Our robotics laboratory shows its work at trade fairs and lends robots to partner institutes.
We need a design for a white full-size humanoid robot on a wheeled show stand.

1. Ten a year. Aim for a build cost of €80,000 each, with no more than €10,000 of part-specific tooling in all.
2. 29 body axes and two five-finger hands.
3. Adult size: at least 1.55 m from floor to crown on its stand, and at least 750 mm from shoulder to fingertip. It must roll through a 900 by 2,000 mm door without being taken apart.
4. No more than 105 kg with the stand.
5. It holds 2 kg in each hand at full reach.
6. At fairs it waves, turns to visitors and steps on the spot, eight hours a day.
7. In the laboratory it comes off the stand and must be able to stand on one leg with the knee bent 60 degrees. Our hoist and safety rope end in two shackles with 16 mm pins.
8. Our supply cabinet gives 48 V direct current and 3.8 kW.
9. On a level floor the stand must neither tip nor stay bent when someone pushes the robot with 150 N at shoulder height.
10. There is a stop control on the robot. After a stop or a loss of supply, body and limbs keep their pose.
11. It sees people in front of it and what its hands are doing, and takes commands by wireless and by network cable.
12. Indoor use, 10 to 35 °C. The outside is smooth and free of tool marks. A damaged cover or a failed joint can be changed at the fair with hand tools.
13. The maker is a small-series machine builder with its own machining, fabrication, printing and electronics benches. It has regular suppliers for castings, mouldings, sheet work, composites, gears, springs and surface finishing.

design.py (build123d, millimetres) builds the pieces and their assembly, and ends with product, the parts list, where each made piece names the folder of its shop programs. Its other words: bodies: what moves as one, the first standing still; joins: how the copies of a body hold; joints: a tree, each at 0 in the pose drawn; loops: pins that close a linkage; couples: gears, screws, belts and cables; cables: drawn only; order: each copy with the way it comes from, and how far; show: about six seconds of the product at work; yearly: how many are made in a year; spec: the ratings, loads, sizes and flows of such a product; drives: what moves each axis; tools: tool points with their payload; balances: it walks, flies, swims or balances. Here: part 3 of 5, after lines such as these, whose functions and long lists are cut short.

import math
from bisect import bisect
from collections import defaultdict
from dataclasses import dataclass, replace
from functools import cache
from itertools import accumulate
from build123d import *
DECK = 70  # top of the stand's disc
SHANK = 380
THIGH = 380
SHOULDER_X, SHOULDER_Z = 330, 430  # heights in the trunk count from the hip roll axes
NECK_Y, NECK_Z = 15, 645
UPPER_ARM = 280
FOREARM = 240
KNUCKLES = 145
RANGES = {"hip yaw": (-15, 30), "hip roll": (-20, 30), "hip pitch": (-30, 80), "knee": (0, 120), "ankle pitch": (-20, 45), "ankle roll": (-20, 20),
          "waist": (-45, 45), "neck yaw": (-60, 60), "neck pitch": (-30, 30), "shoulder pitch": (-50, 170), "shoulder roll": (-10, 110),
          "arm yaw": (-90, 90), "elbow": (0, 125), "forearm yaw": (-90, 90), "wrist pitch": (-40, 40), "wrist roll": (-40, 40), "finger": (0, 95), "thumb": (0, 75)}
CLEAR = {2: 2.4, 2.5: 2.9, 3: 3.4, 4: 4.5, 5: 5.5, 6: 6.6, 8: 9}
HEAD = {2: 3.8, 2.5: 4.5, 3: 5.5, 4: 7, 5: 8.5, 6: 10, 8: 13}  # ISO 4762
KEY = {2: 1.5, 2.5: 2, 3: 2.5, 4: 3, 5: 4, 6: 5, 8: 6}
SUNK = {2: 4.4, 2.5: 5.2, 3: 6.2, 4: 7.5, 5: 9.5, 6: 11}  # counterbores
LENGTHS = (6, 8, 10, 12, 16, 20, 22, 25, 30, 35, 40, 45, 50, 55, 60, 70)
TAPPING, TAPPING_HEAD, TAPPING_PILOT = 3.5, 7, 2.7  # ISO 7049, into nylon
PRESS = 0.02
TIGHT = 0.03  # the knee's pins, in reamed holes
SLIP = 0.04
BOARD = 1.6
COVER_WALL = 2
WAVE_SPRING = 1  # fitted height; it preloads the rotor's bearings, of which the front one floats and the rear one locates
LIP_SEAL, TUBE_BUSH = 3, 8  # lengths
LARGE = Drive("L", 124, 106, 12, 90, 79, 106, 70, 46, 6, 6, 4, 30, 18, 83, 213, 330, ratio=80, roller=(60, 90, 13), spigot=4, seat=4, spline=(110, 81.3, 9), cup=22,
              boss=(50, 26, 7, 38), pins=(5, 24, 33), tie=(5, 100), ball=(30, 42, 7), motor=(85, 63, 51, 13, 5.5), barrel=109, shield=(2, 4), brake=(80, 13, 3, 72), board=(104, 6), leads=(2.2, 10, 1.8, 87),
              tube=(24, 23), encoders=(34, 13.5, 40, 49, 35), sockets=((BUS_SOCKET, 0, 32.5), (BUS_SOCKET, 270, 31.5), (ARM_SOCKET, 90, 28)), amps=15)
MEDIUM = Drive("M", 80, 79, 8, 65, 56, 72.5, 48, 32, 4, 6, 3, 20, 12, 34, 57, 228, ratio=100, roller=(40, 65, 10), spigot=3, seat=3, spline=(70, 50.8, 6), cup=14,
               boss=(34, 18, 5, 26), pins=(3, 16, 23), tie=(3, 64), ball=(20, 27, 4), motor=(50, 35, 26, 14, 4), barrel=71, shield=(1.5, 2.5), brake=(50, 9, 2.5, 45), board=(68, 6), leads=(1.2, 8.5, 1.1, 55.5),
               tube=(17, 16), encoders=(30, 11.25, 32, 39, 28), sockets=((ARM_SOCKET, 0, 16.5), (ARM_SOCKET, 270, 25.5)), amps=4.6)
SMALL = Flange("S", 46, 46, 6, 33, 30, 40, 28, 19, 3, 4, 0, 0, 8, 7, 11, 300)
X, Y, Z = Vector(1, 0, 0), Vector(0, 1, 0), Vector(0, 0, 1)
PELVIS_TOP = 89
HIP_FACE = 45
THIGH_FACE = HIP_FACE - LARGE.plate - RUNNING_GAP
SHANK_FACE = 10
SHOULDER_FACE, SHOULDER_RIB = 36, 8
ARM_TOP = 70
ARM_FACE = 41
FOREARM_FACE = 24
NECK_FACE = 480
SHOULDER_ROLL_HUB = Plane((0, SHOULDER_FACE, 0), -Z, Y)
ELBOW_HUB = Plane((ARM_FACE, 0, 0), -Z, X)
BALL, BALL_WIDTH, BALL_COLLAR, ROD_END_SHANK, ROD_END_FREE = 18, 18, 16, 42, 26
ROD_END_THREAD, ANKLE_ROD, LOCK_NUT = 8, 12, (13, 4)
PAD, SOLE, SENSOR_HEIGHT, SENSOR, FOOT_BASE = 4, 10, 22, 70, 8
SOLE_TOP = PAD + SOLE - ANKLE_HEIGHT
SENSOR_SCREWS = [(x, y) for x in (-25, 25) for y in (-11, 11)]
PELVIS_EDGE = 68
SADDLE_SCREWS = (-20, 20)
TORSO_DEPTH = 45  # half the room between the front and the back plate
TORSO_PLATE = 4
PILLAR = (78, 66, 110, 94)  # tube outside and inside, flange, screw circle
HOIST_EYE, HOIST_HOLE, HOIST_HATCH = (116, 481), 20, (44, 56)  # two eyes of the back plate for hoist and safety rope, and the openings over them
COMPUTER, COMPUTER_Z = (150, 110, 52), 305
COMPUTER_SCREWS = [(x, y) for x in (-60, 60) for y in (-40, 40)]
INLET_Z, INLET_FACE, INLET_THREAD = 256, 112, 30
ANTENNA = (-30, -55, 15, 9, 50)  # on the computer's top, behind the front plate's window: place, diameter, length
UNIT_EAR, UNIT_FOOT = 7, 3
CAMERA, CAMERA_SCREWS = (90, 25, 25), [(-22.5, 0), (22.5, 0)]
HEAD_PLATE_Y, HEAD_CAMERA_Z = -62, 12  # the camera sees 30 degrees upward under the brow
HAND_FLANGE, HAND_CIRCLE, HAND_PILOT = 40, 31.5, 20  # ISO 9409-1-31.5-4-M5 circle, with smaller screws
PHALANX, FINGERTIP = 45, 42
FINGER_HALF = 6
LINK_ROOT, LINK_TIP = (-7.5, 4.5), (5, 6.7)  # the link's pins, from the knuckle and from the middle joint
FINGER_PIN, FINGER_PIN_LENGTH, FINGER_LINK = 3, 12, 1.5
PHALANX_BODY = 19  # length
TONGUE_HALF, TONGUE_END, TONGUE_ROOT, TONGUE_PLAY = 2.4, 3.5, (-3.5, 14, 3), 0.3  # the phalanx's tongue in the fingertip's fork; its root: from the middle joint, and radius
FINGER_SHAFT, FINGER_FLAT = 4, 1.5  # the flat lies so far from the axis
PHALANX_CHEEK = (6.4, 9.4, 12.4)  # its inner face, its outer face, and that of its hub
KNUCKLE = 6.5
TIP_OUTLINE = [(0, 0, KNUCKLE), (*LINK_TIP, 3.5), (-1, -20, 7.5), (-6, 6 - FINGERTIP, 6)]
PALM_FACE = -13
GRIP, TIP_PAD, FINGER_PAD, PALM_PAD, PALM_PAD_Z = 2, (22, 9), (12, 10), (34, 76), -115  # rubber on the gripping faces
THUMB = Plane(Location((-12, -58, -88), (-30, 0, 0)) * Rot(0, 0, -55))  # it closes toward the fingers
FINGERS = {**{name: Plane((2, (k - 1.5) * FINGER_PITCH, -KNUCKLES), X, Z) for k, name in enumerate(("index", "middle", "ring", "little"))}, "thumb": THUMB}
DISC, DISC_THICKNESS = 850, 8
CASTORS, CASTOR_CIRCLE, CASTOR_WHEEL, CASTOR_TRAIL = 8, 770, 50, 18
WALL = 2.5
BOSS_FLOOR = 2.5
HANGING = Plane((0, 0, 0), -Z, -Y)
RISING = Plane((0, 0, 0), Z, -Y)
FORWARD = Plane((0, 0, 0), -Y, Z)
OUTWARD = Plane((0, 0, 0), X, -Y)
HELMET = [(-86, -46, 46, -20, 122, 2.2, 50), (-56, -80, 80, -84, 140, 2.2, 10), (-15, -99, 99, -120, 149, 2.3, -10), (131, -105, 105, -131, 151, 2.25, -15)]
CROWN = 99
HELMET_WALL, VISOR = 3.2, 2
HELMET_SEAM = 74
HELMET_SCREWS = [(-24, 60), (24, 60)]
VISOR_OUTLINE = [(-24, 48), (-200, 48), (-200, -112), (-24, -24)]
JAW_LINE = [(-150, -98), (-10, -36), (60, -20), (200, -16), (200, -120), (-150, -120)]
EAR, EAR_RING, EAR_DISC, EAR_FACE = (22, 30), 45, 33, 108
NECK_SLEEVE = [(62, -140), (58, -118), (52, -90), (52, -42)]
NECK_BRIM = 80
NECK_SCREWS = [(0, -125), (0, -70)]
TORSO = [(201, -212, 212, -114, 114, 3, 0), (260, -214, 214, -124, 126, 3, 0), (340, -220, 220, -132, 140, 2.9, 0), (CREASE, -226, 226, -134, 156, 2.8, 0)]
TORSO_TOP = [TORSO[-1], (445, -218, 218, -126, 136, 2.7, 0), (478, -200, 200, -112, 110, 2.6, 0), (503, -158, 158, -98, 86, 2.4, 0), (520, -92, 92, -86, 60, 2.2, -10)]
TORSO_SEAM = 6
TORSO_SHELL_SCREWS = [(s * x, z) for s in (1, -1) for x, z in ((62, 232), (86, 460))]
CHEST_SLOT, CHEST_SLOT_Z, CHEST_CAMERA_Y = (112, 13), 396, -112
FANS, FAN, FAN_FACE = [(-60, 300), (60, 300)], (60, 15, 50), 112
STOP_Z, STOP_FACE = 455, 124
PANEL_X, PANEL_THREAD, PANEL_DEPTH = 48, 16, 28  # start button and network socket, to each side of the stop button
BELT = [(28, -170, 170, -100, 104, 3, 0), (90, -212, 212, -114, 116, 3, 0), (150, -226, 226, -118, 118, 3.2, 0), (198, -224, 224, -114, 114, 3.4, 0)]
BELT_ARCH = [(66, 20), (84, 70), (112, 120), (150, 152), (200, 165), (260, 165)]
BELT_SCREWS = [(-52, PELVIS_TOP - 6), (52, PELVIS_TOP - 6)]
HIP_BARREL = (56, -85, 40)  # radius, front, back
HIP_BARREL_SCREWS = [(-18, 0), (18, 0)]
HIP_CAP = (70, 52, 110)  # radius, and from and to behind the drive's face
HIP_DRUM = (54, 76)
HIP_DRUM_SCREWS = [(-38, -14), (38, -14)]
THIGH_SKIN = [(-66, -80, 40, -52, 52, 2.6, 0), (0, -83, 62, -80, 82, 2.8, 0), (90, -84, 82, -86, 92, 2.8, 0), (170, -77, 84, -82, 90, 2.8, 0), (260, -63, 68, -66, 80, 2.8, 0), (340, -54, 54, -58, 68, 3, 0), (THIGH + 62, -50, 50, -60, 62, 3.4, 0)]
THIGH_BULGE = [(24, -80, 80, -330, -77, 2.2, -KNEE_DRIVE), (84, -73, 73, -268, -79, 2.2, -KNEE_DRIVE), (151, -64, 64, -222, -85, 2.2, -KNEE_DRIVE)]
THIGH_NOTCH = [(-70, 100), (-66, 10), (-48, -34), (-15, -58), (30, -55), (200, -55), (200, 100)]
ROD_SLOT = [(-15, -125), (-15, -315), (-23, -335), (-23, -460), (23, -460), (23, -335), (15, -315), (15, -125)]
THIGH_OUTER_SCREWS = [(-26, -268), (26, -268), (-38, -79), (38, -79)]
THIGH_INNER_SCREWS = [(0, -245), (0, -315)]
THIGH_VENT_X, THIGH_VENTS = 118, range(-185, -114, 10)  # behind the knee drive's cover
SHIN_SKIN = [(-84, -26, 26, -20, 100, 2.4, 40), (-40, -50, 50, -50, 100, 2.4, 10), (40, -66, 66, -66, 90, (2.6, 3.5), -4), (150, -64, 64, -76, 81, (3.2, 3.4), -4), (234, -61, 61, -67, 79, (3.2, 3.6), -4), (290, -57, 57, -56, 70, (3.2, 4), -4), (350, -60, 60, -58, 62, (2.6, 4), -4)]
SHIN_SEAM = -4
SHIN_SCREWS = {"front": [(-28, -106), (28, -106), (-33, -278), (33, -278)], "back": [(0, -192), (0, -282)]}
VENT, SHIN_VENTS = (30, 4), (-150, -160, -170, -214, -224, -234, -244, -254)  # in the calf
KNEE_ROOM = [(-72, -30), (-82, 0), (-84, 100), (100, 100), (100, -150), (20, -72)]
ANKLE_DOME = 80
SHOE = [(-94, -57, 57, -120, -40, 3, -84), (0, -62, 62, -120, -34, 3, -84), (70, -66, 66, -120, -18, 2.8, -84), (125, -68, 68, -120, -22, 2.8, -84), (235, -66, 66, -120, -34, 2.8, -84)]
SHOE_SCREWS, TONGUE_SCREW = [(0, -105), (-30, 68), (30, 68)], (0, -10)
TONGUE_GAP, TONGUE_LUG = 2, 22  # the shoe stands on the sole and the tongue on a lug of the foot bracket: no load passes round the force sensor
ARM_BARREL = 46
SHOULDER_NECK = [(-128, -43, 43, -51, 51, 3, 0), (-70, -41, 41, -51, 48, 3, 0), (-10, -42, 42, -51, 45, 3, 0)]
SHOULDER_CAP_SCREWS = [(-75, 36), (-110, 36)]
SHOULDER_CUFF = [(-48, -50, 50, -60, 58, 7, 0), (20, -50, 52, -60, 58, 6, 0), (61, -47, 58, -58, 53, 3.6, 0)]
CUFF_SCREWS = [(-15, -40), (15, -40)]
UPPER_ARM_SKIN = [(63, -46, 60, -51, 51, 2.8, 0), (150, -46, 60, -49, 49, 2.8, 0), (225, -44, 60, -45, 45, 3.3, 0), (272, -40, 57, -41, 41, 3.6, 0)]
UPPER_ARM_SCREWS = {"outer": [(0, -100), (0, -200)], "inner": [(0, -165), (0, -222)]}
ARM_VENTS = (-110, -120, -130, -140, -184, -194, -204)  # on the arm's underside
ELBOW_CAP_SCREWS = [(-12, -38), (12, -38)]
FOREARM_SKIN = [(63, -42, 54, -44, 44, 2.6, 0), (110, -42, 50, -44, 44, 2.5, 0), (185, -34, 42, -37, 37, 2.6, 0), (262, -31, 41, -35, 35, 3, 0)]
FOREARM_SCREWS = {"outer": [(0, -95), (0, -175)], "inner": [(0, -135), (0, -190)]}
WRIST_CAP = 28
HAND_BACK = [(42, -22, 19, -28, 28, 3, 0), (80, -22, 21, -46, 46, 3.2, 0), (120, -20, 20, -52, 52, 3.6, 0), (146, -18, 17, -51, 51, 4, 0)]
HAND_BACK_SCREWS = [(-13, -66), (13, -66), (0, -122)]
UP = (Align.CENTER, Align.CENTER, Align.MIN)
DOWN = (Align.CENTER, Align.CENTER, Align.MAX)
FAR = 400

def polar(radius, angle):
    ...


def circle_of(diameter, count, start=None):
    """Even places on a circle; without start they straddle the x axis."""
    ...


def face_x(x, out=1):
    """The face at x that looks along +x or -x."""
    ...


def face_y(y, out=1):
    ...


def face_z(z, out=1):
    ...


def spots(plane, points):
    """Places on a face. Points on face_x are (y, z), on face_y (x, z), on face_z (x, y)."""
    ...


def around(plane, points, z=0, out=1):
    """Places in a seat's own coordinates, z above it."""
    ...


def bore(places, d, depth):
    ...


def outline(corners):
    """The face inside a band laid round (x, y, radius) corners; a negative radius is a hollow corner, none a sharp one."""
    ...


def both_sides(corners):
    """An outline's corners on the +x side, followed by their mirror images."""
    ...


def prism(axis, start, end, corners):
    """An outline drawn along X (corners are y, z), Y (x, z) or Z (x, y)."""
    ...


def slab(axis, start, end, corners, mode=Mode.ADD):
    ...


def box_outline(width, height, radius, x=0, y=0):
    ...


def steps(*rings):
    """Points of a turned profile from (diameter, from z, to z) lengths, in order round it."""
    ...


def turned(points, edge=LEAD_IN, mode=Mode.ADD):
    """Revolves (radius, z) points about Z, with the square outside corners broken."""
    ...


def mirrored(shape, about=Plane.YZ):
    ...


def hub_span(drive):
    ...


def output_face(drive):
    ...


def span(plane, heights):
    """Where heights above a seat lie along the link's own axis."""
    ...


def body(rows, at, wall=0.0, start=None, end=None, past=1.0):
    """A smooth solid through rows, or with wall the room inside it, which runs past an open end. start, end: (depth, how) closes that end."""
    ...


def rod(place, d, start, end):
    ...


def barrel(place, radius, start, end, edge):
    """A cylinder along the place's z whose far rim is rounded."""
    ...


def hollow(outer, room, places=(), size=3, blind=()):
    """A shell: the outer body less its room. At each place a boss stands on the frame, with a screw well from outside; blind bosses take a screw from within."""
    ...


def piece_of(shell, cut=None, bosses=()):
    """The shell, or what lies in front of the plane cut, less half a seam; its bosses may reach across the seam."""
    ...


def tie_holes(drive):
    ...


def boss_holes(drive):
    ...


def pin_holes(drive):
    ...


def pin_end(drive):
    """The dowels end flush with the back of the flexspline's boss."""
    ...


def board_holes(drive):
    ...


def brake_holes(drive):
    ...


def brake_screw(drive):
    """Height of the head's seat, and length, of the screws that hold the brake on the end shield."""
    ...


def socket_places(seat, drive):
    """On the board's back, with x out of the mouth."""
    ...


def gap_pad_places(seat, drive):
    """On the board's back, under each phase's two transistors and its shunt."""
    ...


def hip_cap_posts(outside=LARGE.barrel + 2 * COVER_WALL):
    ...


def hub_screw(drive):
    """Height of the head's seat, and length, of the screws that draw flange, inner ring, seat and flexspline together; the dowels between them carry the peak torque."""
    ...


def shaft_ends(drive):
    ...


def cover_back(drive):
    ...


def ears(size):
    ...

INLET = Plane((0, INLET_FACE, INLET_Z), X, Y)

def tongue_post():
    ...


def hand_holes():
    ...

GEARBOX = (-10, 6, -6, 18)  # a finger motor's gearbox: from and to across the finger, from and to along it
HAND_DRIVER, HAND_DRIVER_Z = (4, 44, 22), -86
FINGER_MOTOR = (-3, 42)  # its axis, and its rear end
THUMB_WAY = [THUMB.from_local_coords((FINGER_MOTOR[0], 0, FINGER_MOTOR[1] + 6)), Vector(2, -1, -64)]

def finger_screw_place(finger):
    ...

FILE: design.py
@cache
def make_palm_left():
    low, high, _, top = GEARBOX
    knuckles = 8 - KNUCKLES
    with BuildPart() as part:
        slab("X", PALM_FACE, 11, both_sides([(17, -HAND_FLANGE - 4, 4), (34, -98, 10), (43, knuckles + 3, 3)]))
        fillet(part.faces().sort_by(Axis.X)[0].edges(), 2.5)
        slab("Z", -HAND_FLANGE - 14, -HAND_FLANGE, box_outline(31, 34, 4, -0.5))
        slab("Z", -HAND_FLANGE, 2 - HAND_FLANGE, box_outline(HAND_PILOT - 0.4, HAND_PILOT - 0.4, HAND_PILOT / 2 - 0.21))
        add(THUMB * prism("Z", 8, 56, box_outline(24, 20, 5, -3)))
        for finger in FINGERS.values():
            with Locations(finger * Pos((low + high) / 2, 0, 0)):
                Box(high - low + 0.4, 2 * FINGER_HALF + 0.4, top, align=UP, mode=Mode.SUBTRACT)
            add(rod(around(finger, [(FINGER_MOTOR[0], 0)])[0], 12.8, 0, FINGER_MOTOR[1] + (9 if finger is THUMB else 4)), mode=Mode.SUBTRACT)
            add(rod(finger_screw_place(finger), CLEAR[2], -4, 0).fuse(rod(finger_screw_place(finger), SUNK[2], 0, 30)), mode=Mode.SUBTRACT)
        add(THUMB * prism("Y", 0, PHALANX_CHEEK[1] + 0.8, box_outline(30, 20, 0, -15, -2)), mode=Mode.SUBTRACT)  # room for the thumb's swing
        slab("X", 2, 11, box_outline(HAND_DRIVER[1] + 8, HAND_DRIVER[2] + 6, 3, 0, HAND_DRIVER_Z), Mode.SUBTRACT)
        slab("X", -6, 11, box_outline(76, 6, 2, 0, 44 - KNUCKLES), Mode.SUBTRACT)  # the motors' leads
        bore([face_z(2 - HAND_FLANGE).shift_origin((1, 0, 2 - HAND_FLANGE))], 9, 14)
        slab("X", -3, 16, [(0, -HAND_FLANGE - 10, 4), (0, HAND_DRIVER_Z + 14, 4)], Mode.SUBTRACT)
        add(rod(Plane(THUMB_WAY[0], z_dir=THUMB_WAY[1] - THUMB_WAY[0]), 5, -1, (THUMB_WAY[1] - THUMB_WAY[0]).length), mode=Mode.SUBTRACT)
        bore(spots(face_z(-HAND_FLANGE), hand_holes()) + hand_back_posts(), TAPPING_PILOT, 12)
    return part.part


def make_palm_right():
    return mirrored(make_palm_left())


FINGER_PAD_PLACE = Plane((-KNUCKLE, 0, -PHALANX / 2 - 1), Z, -X)
PALM_PAD_PLACE = Plane((PALM_FACE, 0, PALM_PAD_Z), Z, -X)
SET_SCREW = spots(face_x(KNUCKLE), [(sum(PHALANX_CHEEK[::2]) / 2, 0)])[0]


def make_phalanx():
    inner, outer, hub = PHALANX_CHEEK
    middle, (x, z, radius) = FINGER_PAD_PLACE.origin.Z, TONGUE_ROOT
    end = middle - PHALANX_BODY / 2
    with BuildPart() as part:
        slab("Y", inner, outer, [(0, 0, KNUCKLE), (0, end + KNUCKLE, KNUCKLE)])
        slab("Y", outer, hub, [(0, 0, KNUCKLE), (0, -1, KNUCKLE)])
        slab("Y", -FINGER_HALF, outer, box_outline(2 * KNUCKLE, PHALANX_BODY, 3, 0, middle))
        slab("Y", -TONGUE_HALF, TONGUE_HALF, [(0, -PHALANX, TONGUE_END), (LINK_TIP[0], LINK_TIP[1] - PHALANX, -4.4), (KNUCKLE - 3, end + 3, 3), (x, z - PHALANX, radius)])
        slab("Y", -FINGER_HALF, outer, box_outline(2 * KNUCKLE - 4, PHALANX_BODY - 6, 3, 0, middle + 1), Mode.SUBTRACT)  # lightening
        bore([face_y(hub)], FINGER_SHAFT + 0.03, hub - inner)
        bore([SET_SCREW], 3, KNUCKLE)
        bore(spots(face_y(TONGUE_HALF), [(0, -PHALANX)]), FINGER_PIN - TIGHT, 2 * TONGUE_HALF)
    return part.part


def make_fingertip():
    """Its fork turns on both ends of the pin in the phalanx's tongue."""
    x, z, radius = TONGUE_ROOT
    with BuildPart() as part:
        slab("Y", -FINGER_HALF, FINGER_HALF, TIP_OUTLINE)
        fillet([edge for edge in part.edges() if abs(abs(edge.center().Y) - FINGER_HALF) < 0.01], 1.2)
        slab("Y", -TONGUE_HALF - TONGUE_PLAY, TONGUE_HALF + TONGUE_PLAY, [(0, 0, TONGUE_END + TONGUE_PLAY), (x, z, radius + TONGUE_PLAY), (-z, z), (-z, -z)], Mode.SUBTRACT)
        bore([face_y(FINGER_HALF)], FINGER_PIN + 0.2, 2 * FINGER_HALF)
        bore(spots(face_y(-FINGER_HALF, -1), [LINK_TIP]), FINGER_PIN - 0.05, 2 * FINGER_HALF)
    return part.part


def tip_pad_place():
    """On the fingertip's flat inner side, from its end."""
    (x0, z0, r0), *_, (x1, z1, r1) = TIP_OUTLINE
    lean = math.atan2(x0 - x1, z0 - z1) - math.asin((r0 - r1) / math.hypot(x0 - x1, z0 - z1))
    along, normal = Vector(math.sin(lean), 0, math.cos(lean)), Vector(-math.cos(lean), 0, math.sin(lean))
    return Plane(Vector(x1, 0, z1) + normal * r1 + along * TIP_PAD[0] / 2, along, normal)


def grip_pad(length, width):
    with BuildPart() as part:
        with BuildSketch():
            RectangleRounded(length, width, min(length, width) / 4)
        extrude(amount=GRIP)
    return part.part


def make_tip_pad():
    return grip_pad(*TIP_PAD)


def make_finger_pad():
    return grip_pad(*FINGER_PAD)


def make_palm_pad():
    return grip_pad(*PALM_PAD)


LINK_LENGTH = round(math.hypot(LINK_TIP[0] - LINK_ROOT[0], LINK_TIP[1] - PHALANX - LINK_ROOT[1]), 1)


def make_finger_link():
    with BuildPart() as part:
        with BuildSketch():
            add(outline([(0, 0, 3.2), (LINK_LENGTH, 0, 3.2)]))
            with Locations((0, 0), (LINK_LENGTH, 0)):
                Circle(FINGER_PIN / 2 + 0.1, mode=Mode.SUBTRACT)
        extrude(amount=FINGER_LINK)
    return part.part


# ================================================================ head and trunk shells
def head_posts(out):
    return spots(face_y(HEAD_PLATE_Y - SMALL.plate * (out < 0), out), HELMET_SCREWS)


def ear_face(s):
    return spots(face_x(s * EAR_FACE, s), [EAR])[0]


@cache
def helmet_body(wall=0):
    return body(HELMET, RISING, wall, end=(CROWN, "dome"), past=0.2)


def visor_window(border=0):
    (back, brow), (front, _), (_, chin), (_, cheek) = VISOR_OUTLINE
    return prism("X", -FAR, FAR, [(back - border, brow - border), (front, brow - border), (front, chin + border), (back - border, cheek + border)])


@cache
def helmet():
    ears = [barrel(ear_face(s), EAR_RING, -30, 0, 5) for s in (1, -1)]
    room = helmet_body(HELMET_WALL).cut(*[rod(ear_face(s), 2 * EAR_DISC + 6, -13, 20) for s in (1, -1)])
    shell = hollow(helmet_body().fuse(*ears), room, head_posts(1), 4, head_posts(-1))
    shell = shell.cut(visor_window(-0.2).cut(helmet_body(VISOR + 0.1))).cut(visor_window(5))  # the visor is glued on a ledge
    shell = shell.cut(prism("X", -FAR, FAR, JAW_LINE), *[rod(ear_face(s), 2 * EAR_DISC + 0.6, -10, 5) for s in (1, -1)])
    return shell.cut(*[rod(Plane((0, 0, 0), X, (0, *polar(1, angle))), 120, 0, FAR / 2) for angle in (238, 302)])  # room for the neck


def make_helmet_front():
    return piece_of(helmet(), face_y(HELMET_SEAM, -1))


def make_helmet_back():
    return piece_of(helmet(), face_y(HELMET_SEAM), head_posts(1))


def make_visor():
    return piece_of(helmet_body().intersect(visor_window()).solid().cut(helmet_body(VISOR)))


def make_ear_disc():
    with BuildPart() as part:
        turned([(0, -10), (EAR_DISC, -10), (EAR_DISC, -3), (EAR_DISC - 3, -1), (EAR_DISC - 9, -1), (EAR_DISC - 11, -4), (12, -4), (10, -1), (0, -1)], 0)
    return part.part


def neck_posts():
    return spots(face_x(FOREARM_FACE + SMALL.plate), NECK_SCREWS)


def make_neck_sleeve():
    (_, bottom), (_, top) = NECK_SLEEVE[0], NECK_SLEEVE[-1]
    outer, room = (Solid.revolve(Face(Wire.make_polygon([(0, 0, bottom), *[(r - wall, 0, z) for r, z in NECK_SLEEVE], (0, 0, top)])), 360, Axis.Z).rotate(Axis.Z, 90) for wall in (0, WALL))
    return piece_of(hollow(outer.fuse(rod(face_z(bottom), 2 * NECK_BRIM, 0, WALL)), room, neck_posts()))


def torso_posts(out):
    return spots(face_y(out * (TORSO_DEPTH + TORSO_PLATE), out), [(x + 14 * math.copysign(out > 0, x), z) for x, z in TORSO_SHELL_SCREWS])


def fan_posts():
    return spots(face_y(FAN_FACE), [(x + i * FAN[2] / 2, z + i * FAN[2] / 2) for x, z in FANS for i in (1, -1)])


CHEST_CAMERA = Plane((0, CHEST_CAMERA_Y, CHEST_SLOT_Z), X, -Y)
STOP_BUTTON = Plane((0, STOP_FACE, STOP_Z), X, Y)
START_BUTTON, NETWORK_SOCKET = (STOP_BUTTON.shift_origin((x, STOP_FACE, STOP_Z)) for x in (-PANEL_X, PANEL_X))
CAMERA_EARS = [(-64, 0), (64, 0)]  # beside the slot


@cache
def torso():
    outer = body(TORSO, RISING).fuse(body(TORSO_TOP, RISING))
    room = body(TORSO, RISING, WALL).fuse(body(TORSO_TOP[:-1] + [(TORSO_TOP[-1][0] - WALL - 1, *TORSO_TOP[-1][1:])], RISING, WALL))
    outer = outer.fuse(rod(STOP_BUTTON, 52, -20, 0))  # pad of the stop button
    room = room.cut(rod(STOP_BUTTON, 58, -3, 30), prism("Y", -200, -143, box_outline(CHEST_SLOT[0] + 30, 40, 14, 0, CHEST_SLOT_Z - 10)))
    shell = hollow(outer, room, torso_posts(1), 4, torso_posts(-1) + around(CHEST_CAMERA, CAMERA_EARS, UNIT_FOOT))
    shell = shell.cut(rod(face_x(0).shift_origin((0, 0, SHOULDER_Z)), 112, -FAR, FAR), rod(Plane((0, NECK_Y, NECK_FACE)), 2 * NECK_BRIM + 4, 15, 100), rod(STOP_BUTTON, 22.4, -10, 10), rod(STOP_BUTTON, 52.4, 0, 30), rod(STOP_BUTTON, 36, -30, -3))
    scoop = prism("Y", -200, -146, box_outline(CHEST_SLOT[0] + 20, 30, 10, 0, CHEST_SLOT_Z - 6))
    vents = [prism("Y", 100, 200, box_outline(50, 4, 1.5, x, z + 8 * k)) for x, z in FANS for k in range(-2, 3)]
    return shell.cut(scoop).cut(prism("Y", -200, -130, box_outline(*CHEST_SLOT, 5, 0, CHEST_SLOT_Z)), *vents)


def make_chest():
    return piece_of(torso(), face_y(TORSO_SEAM, -1))


def make_back():
    posts = [rod(p, 9, 0, 20).intersect(body(TORSO, RISING, WALL / 2)).solid().cut(rod(p, TAPPING_PILOT, -1, 8.5)) for p in fan_posts()]
    hatches = [prism("Z", HOIST_EYE[1] - 2, NECK_Z, box_outline(*HOIST_HATCH, 12, s * HOIST_EYE[0], TORSO_DEPTH + TORSO_PLATE / 2)) for s in (1, -1)]
    shell = torso().fuse(*posts).cut(*hatches, rod(INLET, INLET_THREAD + 12, -10, 30))  # it doesn't touch the inlet
    for place in (START_BUTTON, NETWORK_SOCKET):
        shell = shell.fuse(rod(place, 30, -10, 0)).cut(rod(place, PANEL_THREAD + 0.4, -5, 5), rod(place, 25, -20, -3), rod(place, 30.4, 0, 20))
    return piece_of(shell, face_y(TORSO_SEAM))


def belt_posts(out):
    return spots(face_y(out * PELVIS_EDGE, out), BELT_SCREWS)


@cache
def belt():
    ends = dict(end=(8, "flat"))
    shell = hollow(body(BELT, RISING, **ends), body(BELT, RISING, WALL, **ends), belt_posts(1) + belt_posts(-1), 4)
    arches = [prism("Y", -FAR, FAR, [(s * x, z) for x, z in BELT_ARCH + [(BELT_ARCH[-1][0], 0), (BELT_ARCH[0][0], 0)]]) for s in (1, -1)]
    tail = prism("X", -FAR, FAR, [(0, 0), (0, PELVIS_TOP - 16), (FAR, PELVIS_TOP - 16), (FAR, 0)])  # room for the hip roll drives
    return shell.cut(*arches).cut(tail, rod(Plane.XY, PILLAR[2] + 8, 150, 250))


def make_belt_front():
    return piece_of(belt(), face_y(TORSO_SEAM, -1))


def make_belt_back():
    wells = [rod(place, 12, 0, FAR / 4) for place in spots(face_y(PELVIS_EDGE), [(x, PELVIS_TOP - 6) for x in SADDLE_SCREWS])]  # the saddle's screws come out with this shell in place
    return piece_of(belt().cut(*wells), face_y(TORSO_SEAM))


# ================================================================ leg shells
def hip_barrel_posts():
    return spots(face_x(HIP_FACE), HIP_BARREL_SCREWS)


@cache
def make_hip_barrel_left():
    radius, front, back = HIP_BARREL
    axis = Plane((0, 0, 0), Z, -Y)
    outer = barrel(axis, radius, -back, -front, 12).cut(rod(axis, 70, -front - 2, -front + 1).cut(rod(axis, 60, 0, FAR)))
    shell = hollow(outer, barrel(axis, radius - WALL, -back - 1, -front - WALL - 2, 9), hip_barrel_posts(), 4)
    return piece_of(shell.cut(prism("Y", -52, back + 1, [(10, -70), (10, -20), (HIP_FACE + 0.5, -20), (HIP_FACE + 0.5, -70)])))


def make_hip_barrel_right():
    return mirrored(make_hip_barrel_left())


def make_hip_cap():
    """The hip pitch drive's white rear cover: four ribs centre it on the drive's cover, and two screws of its own reach through that into the motor housing."""
    radius, start, end = HIP_CAP
    back = Plane((0, 0, 0), X, -Z)
    ribs = [Rot(0, 0, angle) * prism("Z", -end, -start - 2, box_outline(20, 2, 0, LARGE.barrel / 2 + COVER_WALL + 10.2)) for angle in range(45, 360, 90)]
    return piece_of(hollow(barrel(back, radius, start, end, 14), barrel(back, radius - WALL, start - 1, end - WALL, 11.5).cut(*ribs), hip_cap_posts()))


def hip_drum_posts():
    return spots(face_x(THIGH_FACE - LARGE.plate, -1), HIP_DRUM_SCREWS)


def make_hip_drum():
    """Covers the hub's screws and the lead on the inner side of the hip."""
    radius, length = HIP_DRUM
    axis = face_x(THIGH_FACE - LARGE.plate, -1)
    shell = hollow(barrel(axis, radius, 0.5, length, 8).fuse(*[rod(p, 10, 0, 5) for p in hip_drum_posts()]), barrel(axis, radius - WALL, -1, length - WALL, 5.5), hip_drum_posts(), 4)
    return piece_of(shell.cut(prism("X", -20, 30, box_outline(24, 40, 3, 0, -radius))))


def thigh_posts(out):
    return spots(face_x(out * THIGH_FACE, out), THIGH_OUTER_SCREWS if out > 0 else THIGH_INNER_SCREWS)


@cache
def thigh():
    ends, lobe = dict(start=(30, "y"), end=(62, "y")), dict(end=(12, "flat"))
    sideways = Plane((0, 0, 0), X, Z)
    outer = body(THIGH_SKIN, HANGING, **ends).fuse(body(THIGH_BULGE, sideways, **lobe))
    room = body(THIGH_SKIN, HANGING, WALL, **ends).fuse(body(THIGH_BULGE, sideways, WALL, **lobe))
    shell = hollow(outer, room, thigh_posts(1) + thigh_posts(-1), 4)
    shell = shell.cut(prism("Y", -FAR, FAR, THIGH_NOTCH)).cut(rod(face_x(HIP_FACE - 13), 2 * HIP_CAP[0] + 6, 0, FAR / 2))
    hollow_of_knee = prism("X", -46, 46, [(-8, -THIGH - 70), (-8, -THIGH - 20), (30, -THIGH + 75), (100, -THIGH + 150), (100, -THIGH - 70)])  # room for the shank
    return shell.cut(prism("Y", -FAR, 0, ROD_SLOT)).cut(hollow_of_knee)


@cache
def make_thigh_outer_left():
    return piece_of(thigh().cut(*[prism("Y", 40, 100, box_outline(*VENT, 1.5, THIGH_VENT_X, z)) for z in THIGH_VENTS]), face_x(0))


@cache
def make_thigh_inner_left():
    return piece_of(thigh(), face_x(0, -1))


def make_thigh_outer_right():
    return mirrored(make_thigh_outer_left())


def make_thigh_inner_right():
    return mirrored(make_thigh_inner_left())


def shin_posts(out):
    return spots(face_y(SHANK_FACE + MEDIUM.plate * (out > 0), out), SHIN_SCREWS["back" if out > 0 else "front"])


@cache
def shin():
    shell = hollow(body(SHIN_SKIN, HANGING), body(SHIN_SKIN, HANGING, WALL), shin_posts(1) + shin_posts(-1), 4)
    shell = shell.cut(rod(face_x(0), 150, -FAR, FAR).fuse(prism("X", -FAR, FAR, KNEE_ROOM)))
    return shell.cut(Solid.make_sphere(ANKLE_DOME + 4, Plane((0, 0, -SHANK), Y, Z)))


def make_shin_front():
    return piece_of(shin(), face_y(SHIN_SEAM, -1), shin_posts(-1))


def make_shin_back():
    return piece_of(shin().cut(*[prism("Y", 40, 100, box_outline(*VENT, 1.5, 0, z)) for z in SHIN_VENTS]), face_y(SHIN_SEAM))


def shoe_posts():
    return spots(face_z(SOLE_TOP), SHOE_SCREWS)


def shoe_body(wall=0):
    return body(SHOE, FORWARD, wall, start=(42, "z"), end=(62, "dome"))


def tongue_body(wall=0):
    return Solid.make_sphere(ANKLE_DOME - wall, Plane((0, 0, 0), Y, Z)).intersect(prism("X", wall - 56, 56 - wall, [(-20, -45 + wall), (-20, 90), (-100, 90), (-100, -45 + wall)])).solid()


def ankle_room():
    """What shin, fork and rods need over the foot."""
    return prism("X", -FAR, FAR, [(-38, -30), (-38, 24), (-100, 62), (-100, 100), (100, 100), (100, -30)]), prism("Z", -60, 0, box_outline(96, 100, 22, 0, 10))


def make_shoe():
    shell = hollow(shoe_body(), shoe_body(WALL), shoe_posts(), 4).cut(tongue_body(WALL))
    shell = shell.cut(prism("Z", -200, SOLE_TOP, box_outline(FAR, 2 * FAR, 1)))
    return piece_of(shell.cut(*ankle_room()))


def make_shoe_tongue():
    """One screw holds it, and a saddle astride the foot bracket's lug keeps it from turning."""
    post = tongue_post()[0]
    shell = hollow(tongue_body(), tongue_body(WALL), [post], 4)
    for room in ankle_room():
        shell = shell.cut(room.cut(rod(post, SUNK[4] + 5, -1, FAR / 4)))
    y, z = post.origin.Y, post.origin.Z
    saddle = prism("Y", y - 3, y + 5, box_outline(TONGUE_LUG + 5, 8, 1, 0, z)).cut(prism("Y", y, y + 5, box_outline(TONGUE_LUG + 0.5, 10, 0, 0, z)), rod(post, SUNK[4] + 2, -1, 4))
    return piece_of(shell.cut(shoe_body(-TONGUE_GAP)).fuse(saddle))


# ================================================================ arm shells
def shoulder_cap_posts(out):
    return spots(face_z(22 * out, out), SHOULDER_CAP_SCREWS)


@cache
def shoulder_cap():
    axis, back = Plane((0, 0, 0), X, -Y), SHOULDER_FACE + MEDIUM.plate
    outer = barrel(axis, ARM_BARREL, -back, 50, 6).fuse(body(SHOULDER_NECK, OUTWARD))
    room = barrel(axis, ARM_BARREL - WALL, -back - 1, 50 - WALL, 3).fuse(body(SHOULDER_NECK, OUTWARD, WALL))
    return hollow(outer, room, shoulder_cap_posts(1) + shoulder_cap_posts(-1)).cut(rod(axis, 116, -70, -back + 0.2))


def make_shoulder_cap_a():
    return piece_of(shoulder_cap(), face_z(0))


def make_shoulder_cap_b():
    return piece_of(shoulder_cap(), face_z(0, -1))


def cuff_posts(out):
    if out > 0:
        return spots(face_y(span(SHOULDER_ROLL_HUB, hub_span(MEDIUM))[1]), CUFF_SCREWS)
    return spots(face_y(-34, -1), [(x, -ARM_TOP + 13) for x, _ in CUFF_SCREWS])

@cache
def shoulder_cuff():
    ends = dict(start=(48, "z"))
    shell = hollow(body(SHOULDER_CUFF, HANGING, **ends), body(SHOULDER_CUFF, HANGING, WALL, **ends), cuff_posts(1) + cuff_posts(-1))
    shell = shell.cut(prism("Y", -51.5, 45, [(-100, 100), (-100, -70), (-42, -56), (-30, -46), (30, -46), (60, -24), (100, -24), (100, 100)]))
    return shell.cut(prism("Y", 40, 53, [(-100, 100), (-100, -70), (-42, -54), (-30, -20), (30, 10), (100, 10), (100, 100)]))


@cache
def make_cuff_front_left():
    return piece_of(shoulder_cuff(), face_y(-4, -1))


@cache
def make_cuff_back_left():
    return piece_of(shoulder_cuff(), face_y(-4))


def make_cuff_front_right():
    return mirrored(make_cuff_front_left())


def make_cuff_back_right():
    return mirrored(make_cuff_back_left())


def upper_arm_posts(out):
    return spots(face_x(ARM_FACE + MEDIUM.plate * (out > 0), out), UPPER_ARM_SCREWS["outer" if out > 0 else "inner"])


def elbow_crook(z, way):
    """What the bent elbow needs in front of the arm; way is +1 above the joint and -1 below it."""
    lean = 90 - RANGES["elbow"][1] / 2
    return prism("X", -FAR, FAR, [(2, z), (2 - FAR * math.sin(math.radians(lean)), z + way * FAR * math.cos(math.radians(lean))), (-FAR, z)])


@cache
def upper_arm():
    axis, face = Plane((0, 0, -UPPER_ARM), Y, -X), ARM_FACE + MEDIUM.plate
    sleeve = [body(UPPER_ARM_SKIN, HANGING, wall) for wall in (0, WALL)]
    outer = barrel(axis, ARM_BARREL, -face, 45, 6).fuse(sleeve[0].cut(elbow_crook(-UPPER_ARM, 1)))
    room = barrel(axis, ARM_BARREL - WALL, -face - 1, 45 - WALL, 3).fuse(sleeve[1].cut(elbow_crook(-UPPER_ARM + 5, 1)))
    shell = hollow(outer, room, upper_arm_posts(1) + upper_arm_posts(-1))
    shell = shell.cut(prism("X", -30, face + 1, box_outline(20, 28, 3, -20, 44 - UPPER_ARM)))  # the crook is open
    return shell.cut(prism("X", face - 0.2, 100, [(0, -UPPER_ARM, 50), (-60, -UPPER_ARM + 42, 50)]))


@cache
def make_upper_arm_outer_left():
    return piece_of(upper_arm(), face_x(4))


@cache
def make_upper_arm_inner_left():
    vents = [prism("X", -60, -30, box_outline(*VENT, 1.5, 0, z)) for z in ARM_VENTS]
    return piece_of(upper_arm().cut(*vents), face_x(4, -1), upper_arm_posts(-1))


def make_upper_arm_outer_right():
    return mirrored(make_upper_arm_outer_left())


def make_upper_arm_inner_right():
    return mirrored(make_upper_arm_inner_left())


def elbow_cap_posts():
    return spots(face_x(span(ELBOW_HUB, hub_span(MEDIUM))[1]), ELBOW_CAP_SCREWS)


def make_elbow_cap():
    inner, face = span(ELBOW_HUB, hub_span(MEDIUM))
    with BuildPart() as part:
        slab("X", inner + 0.5, face + 6, [(0, 0, 44), (22, -48, 13), (-22, -48, 13)])
        fillet(part.faces().sort_by(Axis.X)[-1].edges(), 6)
        slab("X", inner, face + 3.5, [(0, 0, 38), (19, -50, 11), (-19, -50, 11)], Mode.SUBTRACT)
        slab("X", inner, face + 0.5, box_outline(38, 20, 1, 0, -60), Mode.SUBTRACT)
        for post in elbow_cap_posts():
            add(rod(post, 10, 0, 4))
        bore([post.offset(6) for post in elbow_cap_posts()], CLEAR[3], 6)
        bore([post.offset(6) for post in elbow_cap_posts()], SUNK[3] + 1, 6 - BOSS_FLOOR)
    return part.part


def forearm_posts(out):
    return spots(face_x(FOREARM_FACE + SMALL.plate * (out > 0), out), FOREARM_SCREWS["outer" if out > 0 else "inner"])


@cache
def forearm():
    shell = hollow(body(FOREARM_SKIN, HANGING), body(FOREARM_SKIN, HANGING, WALL), forearm_posts(1) + forearm_posts(-1))
    shell = shell.cut(prism("X", -FAR, FAR, [(0, -FOREARM + 14, 24), (0, -FOREARM - 40, 29)]))  # window over the wrist drive
    return shell.cut(prism("X", FOREARM_FACE - 1, FAR, [(0, -FOREARM, 27), (45, -FOREARM - 45, 24), (-45, -FOREARM - 45, 24)])).cut(elbow_crook(0, -1))


@cache
def make_forearm_outer_left():
    return piece_of(forearm(), face_x(4))


@cache
def make_forearm_inner_left():
    return piece_of(forearm(), face_x(4, -1), forearm_posts(-1))


def make_forearm_outer_right():
    return mirrored(make_forearm_outer_left())


def make_forearm_inner_right():
    return mirrored(make_forearm_inner_left())


WRIST_CAP_SCREWS = [(0, -15), (0, 15)]


def make_wrist_cap():
    back = Plane((0, 0, 0), X, -Z)
    shell = hollow(barrel(back, WRIST_CAP, 1, SMALL.length + 8, 7), barrel(back, WRIST_CAP - WALL, 0, SMALL.length + 8 - WALL, 4), around(back, WRIST_CAP_SCREWS, SMALL.length))
    return piece_of(shell.cut(prism("X", 0, FAR, box_outline(12, 40, 3, 0, -SMALL.length + 14))))


def hand_back_posts():
    return spots(face_x(11), HAND_BACK_SCREWS)


def make_hand_back():
    return piece_of(hollow(body(HAND_BACK, HANGING), body(HAND_BACK, HANGING, 2), hand_back_posts()), face_x(3))


# ================================================================ standard parts and units
def hex_socket(top, size, depth):
    add(Solid.extrude(Face(Wire.make_polygon([(*p, top) for p in circle_of(size / math.cos(math.pi / 6), 6)])), (0, 0, -depth)), mode=Mode.SUBTRACT)


def cap_screw(size, length):
    """ISO 4762."""
    r, head = size / 2, HEAD[size] / 2
    with BuildPart() as part:
        turned([(0, -length), (0.8 * r, -length), (r, 0.2 * r - length), (r, 0), (head, 0), (head, 0.9 * size), (head - 0.1 * size, size), (0, size)], 0)
        hex_socket(size, KEY[size], 0.55 * size)
    return part.part


def button_screw(size, length):
    """ISO 7380."""
    r, head, high = size / 2, {5: 4.75, 8: 7}[size], 0.55 * size
    with BuildPart() as part:
        turned([(0, -length), (0.8 * r, -length), (r, 0.2 * r - length), (r, 0), (head, 0), (head, 0.2 * high), (0.8 * head, 0.7 * high), (r, high), (0, high)], 0)
        hex_socket(high, size - 2 - (size == 8), 0.6 * high)
    return part.part


def tapping_screw(size, length):
    """ISO 7049."""
    r, head = size / 2, TAPPING_HEAD / 2 - 0.15
    with BuildPart() as part:
        turned([(0, -length), (0.2 * r, -length), (r, 1.6 * r - length), (r, 0), (head, 0), (head, 1.6), (0.65 * head, 2.8), (0, 2.8)], 0)
        with Locations((0, 0, 2.8)):
            Box(3.4, 0.8, 1.5, align=DOWN, mode=Mode.SUBTRACT)
            Box(0.8, 3.4, 1.5, align=DOWN, mode=Mode.SUBTRACT)
    return part.part


def make_set_screw():
    """ISO 4026 M3 x 5."""
    with BuildPart() as part:
        turned([(0, -5), (1.1, -5), (1.5, -4.6), (1.5, 0), (0, 0)], 0)
        hex_socket(0, 1.5, 2)
    return part.part


def dowel(d, length):
    with BuildPart() as part:
        turned([(0, 0), *steps((d, 0, length)), (0, length)], 0.3)
    return part.part


def make_lock_nut():
    with BuildPart() as part:
        with BuildSketch():
            RegularPolygon(LOCK_NUT[0] / 2, 6, major_radius=False)
            Circle(ROD_END_THREAD / 2, mode=Mode.SUBTRACT)
        extrude(amount=LOCK_NUT[1])
    return part.part


def flanged_bush(pin, outside, flange):
    with BuildPart() as part:
        turned(steps((outside, -6.5, 0), (flange, 0, 0.95), (pin + SLIP, 0.95, -6.5)), 0.2)
    return part.part


def make_rod_end_eye():
    with BuildPart() as part:
        slab("Y", -3, 3, [(0, 0, BALL / 2 + 3), (0, 12, 5)])
        add(rod(Plane.XY, ROD_END_THREAD, 12, ROD_END_SHANK))
        Sphere(BALL / 2 + 0.03, rotation=(90, 0, 0), mode=Mode.SUBTRACT)
    return part.part


def make_rod_end_ball():
    with BuildPart() as part:
        Sphere(BALL / 2)
        Cylinder(5.25, BALL_WIDTH)
        with Locations(*[(0, 0, way * (BALL_WIDTH - 1.5) / 2) for way in (1, -1)]):
            Cylinder(BALL_COLLAR / 2, 1.5)  # wide enough to stay shut on its seat under the rod's peak force
        Hole(ROD_END_THREAD / 2 + 0.02)
    return part.part


def make_force_sensor():
    with BuildPart() as part:
        turned([(0, 0), *steps((SENSOR, 0, 10), (SENSOR - 4, 10, 12), (SENSOR, 12, SENSOR_HEIGHT)), (0, SENSOR_HEIGHT)])
        bore(spots(face_z(SENSOR_HEIGHT), SENSOR_SCREWS) + spots(face_z(0, -1), SENSOR_SCREWS), 5, 9)
    return part.part


def make_finger_motor():
    low, high, front, top = GEARBOX
    with BuildPart() as part:
        slab("Y", -FINGER_HALF, FINGER_HALF, box_outline(high - low, top - front, 1, (low + high) / 2, (front + top) / 2))
        add(rod(Plane((FINGER_MOTOR[0], 0, 0)), 12, top, FINGER_MOTOR[1]))
        bore([face_y(FINGER_HALF)], FINGER_SHAFT + 0.05, 2 * FINGER_HALF - 0.9)
        bore(spots(face_y(-FINGER_HALF, -1), [LINK_ROOT]), FINGER_PIN - PRESS, FINGER_PIN_LENGTH - 1)
        bore([finger_screw_place(Plane.XY).offset(-3)], 2, 5)
    return part.part


def make_finger_shaft():
    with BuildPart() as part:
        add(rod(face_y(0), FINGER_SHAFT, 1 - FINGER_HALF, PHALANX_CHEEK[2]))
        slab("Y", FINGER_HALF, PHALANX_CHEEK[2], box_outline(2, 6, 0, FINGER_FLAT + 1), Mode.SUBTRACT)
    return part.part


def make_finger_pin():
    """ISO 8746 grooved pin with a round head."""
    with BuildPart() as part:
        turned([(0, -FINGER_PIN_LENGTH), (1.1, -FINGER_PIN_LENGTH), (FINGER_PIN / 2, 0.9 - FINGER_PIN_LENGTH), (FINGER_PIN / 2, 0), (2.6, 0), (2.1, 1.2), (1, 1.8), (0, 1.8)], 0)
    return part.part


def unit_with_ears(size, hole=CLEAR[3], ear_places=None):
    """A cased electric unit on a foot with two screw ears."""
    places = ear_places or ears(size)
    with BuildPart() as part:
        slab("Z", 0, size[2], box_outline(size[0], size[1], 2))
        slab("Z", 0, UNIT_FOOT, [(*place, 4) for place in places])
        bore(spots(face_z(UNIT_FOOT), places), hole, UNIT_FOOT)
    return part.part


def make_computer():
    width, height, depth = COMPUTER
    with BuildPart() as part:
        slab("Z", 0, depth, box_outline(width, height, 5))
        with Locations((0, 0, depth)):
            with GridLocations(10, 1, 13, 1):
                Box(5, height, 12, align=DOWN, mode=Mode.SUBTRACT)  # cooling fins
        bore(spots(face_z(0, -1), COMPUTER_SCREWS), 4, 10)
        add(rod(Plane(ANTENNA[:3], X, -Y), ANTENNA[3], -1, ANTENNA[4]))
    return part.part


def lenses(top):
    bore(spots(face_z(top), [(x, 0) for x in (-32, -12, 18, 32)]), 8, 1)


def make_head_camera():
    with BuildPart() as part:
        slab("Z", 0, CAMERA[2], box_outline(CAMERA[0], CAMERA[1], 12))
        lenses(CAMERA[2])
        bore(spots(face_z(0, -1), CAMERA_SCREWS), 3, 7)
    return part.part


def make_chest_camera():
    with BuildPart() as part:
        add(unit_with_ears(CAMERA, CLEAR[4], CAMERA_EARS))
        lenses(CAMERA[2])
    return part.part


def make_fan_frame():
    side, depth, pitch = FAN
    with BuildPart() as part:
        slab("Z", 0, depth, box_outline(side, side, 4))
        bore([face_z(depth)], side - 3, depth)
        slab("Z", 0, 2, box_outline(side - 1, 4, 0))
        add(rod(Plane.XY, 26, 0, 2).fuse(rod(Plane.XY, 8, 0, 12)))
        bore(spots(face_z(depth), [(i * pitch / 2, j * pitch / 2) for i in (1, -1) for j in (1, -1)]), 4.3, depth)
    return part.part


def make_fan_rotor():
    with BuildPart() as part:
        turned([(0, 14), *steps((28, 14, 2.5), (8.1, 2.5, 12.05)), (0, 12.05)], 0)
        with PolarLocations(20, 7):
            with Locations(Location((0, 0, 8.3), (50, 0, 0))):
                Box(14, 13, 1)
    return part.part


def make_stop_button_body():
    with BuildPart() as part:
        turned([(0, -47), *steps((21, -47, -13), (22, -13, 0), (29.5, 0, 11), (16.1, 11, 0)), (0, 0)])
    return part.part


def make_stop_button_head():
    with BuildPart() as part:
        turned([(0, 5), (8, 5), (8, 20), (20, 20), (20, 30), (16, 36), (8, 39), (0, 39)], 0)
    return part.part


def panel_unit(front):
    """For a hole of 16; front: its profile outside the panel."""
    with BuildPart() as part:
        turned([(0, -PANEL_DEPTH), *steps((PANEL_THREAD - 2, -PANEL_DEPTH, -12), (PANEL_THREAD, -12, 0), *front), (0, front[-1][2])], 0.3)
    return part.part


def make_supply_inlet():
    with BuildPart() as part:
        turned([(0, -26), *steps((24, -26, -14), (INLET_THREAD, -14, 0), (38, 0, 4), (30, 4, 34)), (0, 34)])
    return part.part


def make_castor_stem():
    with BuildPart() as part:
        turned([(0, -7), *steps((30, -7, -4), (12, -4, 0), (8, 0, DISC_THICKNESS)), (0, DISC_THICKNESS)], 0)
        slab("Z", -3.5, 0, circle_of(15, 6))
    return part.part


CASTOR_AXLE = Plane((CASTOR_TRAIL, 0, CASTOR_WHEEL / 2 + DISC_THICKNESS - DECK), X, Y)


def make_castor_fork():
    axle = CASTOR_AXLE.origin
    with BuildPart() as part:
        for y in (-12, 10):
            slab("Y", y, y + 2, [(-16, -8), (16, -8), (axle.X, axle.Z, 8)])
        turned([(0, -9), *steps((36, -9, -3.6), (15.5, -3.6, -3.95), (30.1, -3.95, -7.05)), (0, -7.05)], 0)
        add(rod(CASTOR_AXLE, 6, -13, 13))
        slab("Y", -9, 9, [(16, -8, 1), (44, -11, 1)])  # brake pedal
    return part.part


def make_castor_wheel():
    with BuildPart() as part:
        turned([(3.05, -9.8), (7, -9.8), (7, -5), (16, -5), (17, -9), (22, -9), (CASTOR_WHEEL / 2, -5), (CASTOR_WHEEL / 2, 5), (22, 9), (17, 9), (16, 5), (7, 5), (7, 9.8), (3.05, 9.8)], 0)
    return part.part


def make_hand_driver():
    with BuildPart() as part:
        slab("X", 2, 2 + HAND_DRIVER[0], box_outline(*HAND_DRIVER[1:], 2, 0, HAND_DRIVER_Z))
    return part.part


# ================================================================ putting it together
places = defaultdict(list)
bodies = defaultdict(list)
joins, joints, couples, loops, drives, tools, cables = [], [], [], [], [], [], []
screw_kinds = {}


def numbers(vector):
    return [round(v, 4) for v in vector]


def root_of(gap, low, high):
    """Where gap() passes zero."""
    for _ in range(50):
        middle = (low + high) / 2
        low, high = (middle, high) if gap(middle) * gap(low) > 0 else (low, middle)
    return low


class Link:
    """What moves as one. Places are given for the left side, and hand = -1 turns them over to the right."""

    def __init__(self, name, frame, hand=1):
        self.name, self.frame, self.hand = name, frame, hand

    def own(self, v):
        return Vector(v) - X * (Vector(v).X * (1 - self.hand))

    def point(self, p):
        return (self.frame * Pos(self.own(p))).position

    def way(self, v):
        return self.point(v) - self.frame.position

    def place(self, plane):
        return self.frame * Plane(self.own(plane.origin), self.own(plane.x_dir), self.own(plane.z_dir)).location

    def put(self, piece, plane=None):
        places[piece].append(self.place(plane) if plane else self.frame)
        bodies[self.name].append(name := f"{piece}-{len(places[piece])}")
        return name

    def sided(self, piece):
        return f"{piece} {'left' if self.hand > 0 else 'right'}"

    def handed(self, piece):
        return self.put(self.sided(piece))

    def step(self, what, way, travel=40, then=None):
        what = what if isinstance(what, list) else [what]
        if then:
            return {"put": what, "path": [numbers(self.way(way) * travel), numbers(self.way(then))]}
        return {"put": what, "from": numbers(self.way(way)), "travel": travel}

    def fit(self, piece, way, travel=40, plane=None):
        return self.step(self.put(piece, plane), way, travel)

    def screws(self, planes, size, grip, kind="Screw", length=None, well=0):
        """Screws whose heads bear on these places, long enough to pass grip and hold."""
        length = length or next(n for n in LENGTHS if n >= grip + 1.3 * size)
        piece = f"{kind} {size}x{length}" if kind == "Tapping screw" else f"{kind} M{size}x{length}"
        screw_kinds[piece] = (kind, size, length)
        return self.step([self.put(piece, plane) for plane in planes], planes[0].z_dir, length + 2 + well)

    def shell_screws(self, posts, size=3, well=0):
        return self.screws([post.offset(BOSS_FLOOR) for post in posts], size, BOSS_FLOOR, well=well)

    def hinge(self, joint, name, origin, axis, angle=0.0, limits=None, **more):
        """The link that turns on this one about axis, standing at angle."""
        turn = self.own(axis) * self.hand
        child = Link(name, self.frame * Location(self.own(origin), turn, angle), self.hand)
        entry = {"name": joint, "type": "hinge", "on": self.name, "moves": name, "at": numbers(self.point(origin)), "axis": numbers(self.way(axis) * self.hand), **more}
        joints.append({**entry, "range": [limits[0] - angle, limits[1] - angle]} if limits else entry)
        return child

    def spindle(self, joint, name, plane):
        """What turns freely about a plane's normal; its places count as this link's do."""
        joints.append({"name": joint, "type": "hinge", "on": self.name, "moves": name, "at": numbers(self.point(plane.origin)), "axis": numbers(self.way(plane.z_dir))})
        return Link(name, self.frame, self.hand)

    def joint(self, side, kind, name, origin, axis, angle=0):
        return self.hinge(f"{side} {kind}".strip(), f"{side} {name}".strip(), origin, axis, angle, RANGES[kind])


def last(piece):
    return f"{piece}-{len(places[piece])}"


def group(name, order):
    """Steps that are done aside, and the name by which their result is put."""
    return {"group": name, "steps": order}, "@" + name


def built_drive(joint, drive, fixed, seat, moving, hub):
    """Builds a joint drive, and gives the steps and the copies of its motor."""
    z, out, back, rear = drive.levels, seat.z_dir, -seat.z_dir, -drive.stretch
    spinning = fixed.spindle(joint + " rotor", joint + " rotor", seat)
    turning = joints[[entry["name"] for entry in joints].index(joint)]
    sense = round(Vector(turning["axis"]).dot(Vector(joints[-1]["axis"])))
    part = lambda link, piece, height=0: link.put(drive.piece(piece), (hub if link is moving else seat).offset(height))
    head, length = hub_screw(drive)
    bearing = [part(fixed, "Roller outer ring"), part(moving, "Roller inner ring")]
    flange, spline_seat_copy, tube, flex = (part(moving, piece) for piece in ("Output flange", "Spline seat", "Cable tube", "Flexspline"))
    pin = moving.put(f"Dowel {drive.dowel}", around(hub, [(-drive.dowel_radius, 0)], output_face(drive) - drive.dowel - 2)[0])
    housed, output = Link(fixed.name, fixed.place(seat)), Link(moving.name, moving.place(hub))  # the drive is the same on both sides
    pins = [output.put(drive.piece("Spline pin"), place) for place in around(Plane.XY, pin_holes(drive), pin_end(drive))]
    housing, seal, spline = part(fixed, "Gear housing"), part(fixed, "O-ring", z["spline back"] + 2.95), part(fixed, "Circular spline")
    gear = [fixed.step(housing, out), fixed.step(bearing, out), fixed.step(flange, out), fixed.step(pin, out), fixed.step(pins, back, 60), fixed.step(spline_seat_copy, back, 60), fixed.step(tube, back),
            fixed.step(flex, back, 110), moving.screws(around(hub, boss_holes(drive), head), drive.screw, 0, length=length), fixed.step(seal, back, 110), fixed.step(spline, back, 110)]
    barrel_copy, coils, shield, spring = part(fixed, "Motor housing"), part(fixed, "Stator"), part(fixed, "End shield", rear), part(fixed, "Wave spring", z["front ball"] - WAVE_SPRING)
    shaft, magnets, generator = part(spinning, "Rotor shaft"), part(spinning, "Rotor"), part(spinning, "Wave generator")
    lip, sleeve = part(spinning, "Lip seal", shaft_ends(drive)[1] - LIP_SEAL), part(spinning, "Tube bush", shaft_ends(drive)[0])
    balls = [[part(fixed, "Ball outer ring", height), part(spinning, "Ball inner ring", height)] for height in (z["front shoulder"], z["rear ball"] - drive.ball[2])]
    clip = part(spinning, "Retaining ring", rear)
    rotor_steps, rotor_group = group(joint + " rotor set", [fixed.step(shaft, out), fixed.step(lip, out, 10), fixed.step(sleeve, back, 10), fixed.step(magnets, back, 70), fixed.step(balls[0], out)])
    motor_steps, motor_group = group(joint + " motor", [fixed.step(barrel_copy, out), fixed.step(coils, back), fixed.step(spring, back, 50), rotor_steps, fixed.step(rotor_group, back, 70),
                                                        fixed.step(shield, back), fixed.step(balls[1], back), fixed.step(clip, back, 20), fixed.step(generator, out)])
    brake = [part(fixed, "Brake body", rear), part(spinning, "Brake disc", rear)]
    rings = part(spinning, "Rotor encoder ring", rear), part(moving, "Output encoder ring", rear)
    board = part(fixed, "Driver board", z["board"] - BOARD)
    head, length = brake_screw(drive)
    sockets = [housed.put(socket.name, place) for (socket, _, _), place in zip(drive.sockets, socket_places(Plane.XY, drive))]
    board_steps, board_group = group(joint + " driver", [fixed.step(board, out), fixed.step(sockets, back)])
    order = gear + [motor_steps, fixed.step(motor_group, back, 110), fixed.screws(around(seat, tie_holes(drive), z["brake"], -1), drive.tie[0], z["spline"] - z["brake"]),
                    fixed.step(brake, back), housed.screws(around(Plane.XY, brake_holes(drive), head, -1), drive.brake[2], 0, length=length), fixed.step(rings[0], back), fixed.step(rings[1], back),
                    board_steps, fixed.step(board_group, back)]
    cover = part(fixed, "Drive cover", rear)
    if drive is MEDIUM:
        order += [fixed.screws(around(seat, board_holes(drive), z["cover"], -1), drive.brake[2], BOARD), fixed.step(cover, back, 70)]
        joins.append([cover, shield, "snap"])
    else:
        pads = [housed.put("Gap pad", place) for place in gap_pad_places(Plane.XY, drive)]
        order += [fixed.step(pads, back, 10), fixed.step(cover, back, 70), fixed.screws(around(seat, board_holes(drive), cover_back(drive), -1), drive.brake[2], z["board"] - cover_back(drive))]
        joins.extend([pad, board, "glue"] for pad in pads)
    joins.extend([[coils, barrel_copy, "glue"], [magnets, shaft, "glue"], [tube, spline_seat_copy, "glue"], [rings[0], shaft, "glue"], [rings[1], tube, "glue"], *[[socket, board, "solder"] for socket in sockets],
                  [generator, shaft, "press"], [lip, shaft, "press"], [sleeve, shaft, "press"], *[[copy, flange, "press"] for copy in (pin, *pins)], *[[pair[1], shaft, "press"] for pair in balls]])
    couples.append({"follows": joint + " rotor", "drive": joint, "ratio": -drive.ratio * sense, "between": [generator, flex], "unit": True})
    wire_drive(fixed, seat, drive)
    return order, [coils, magnets]
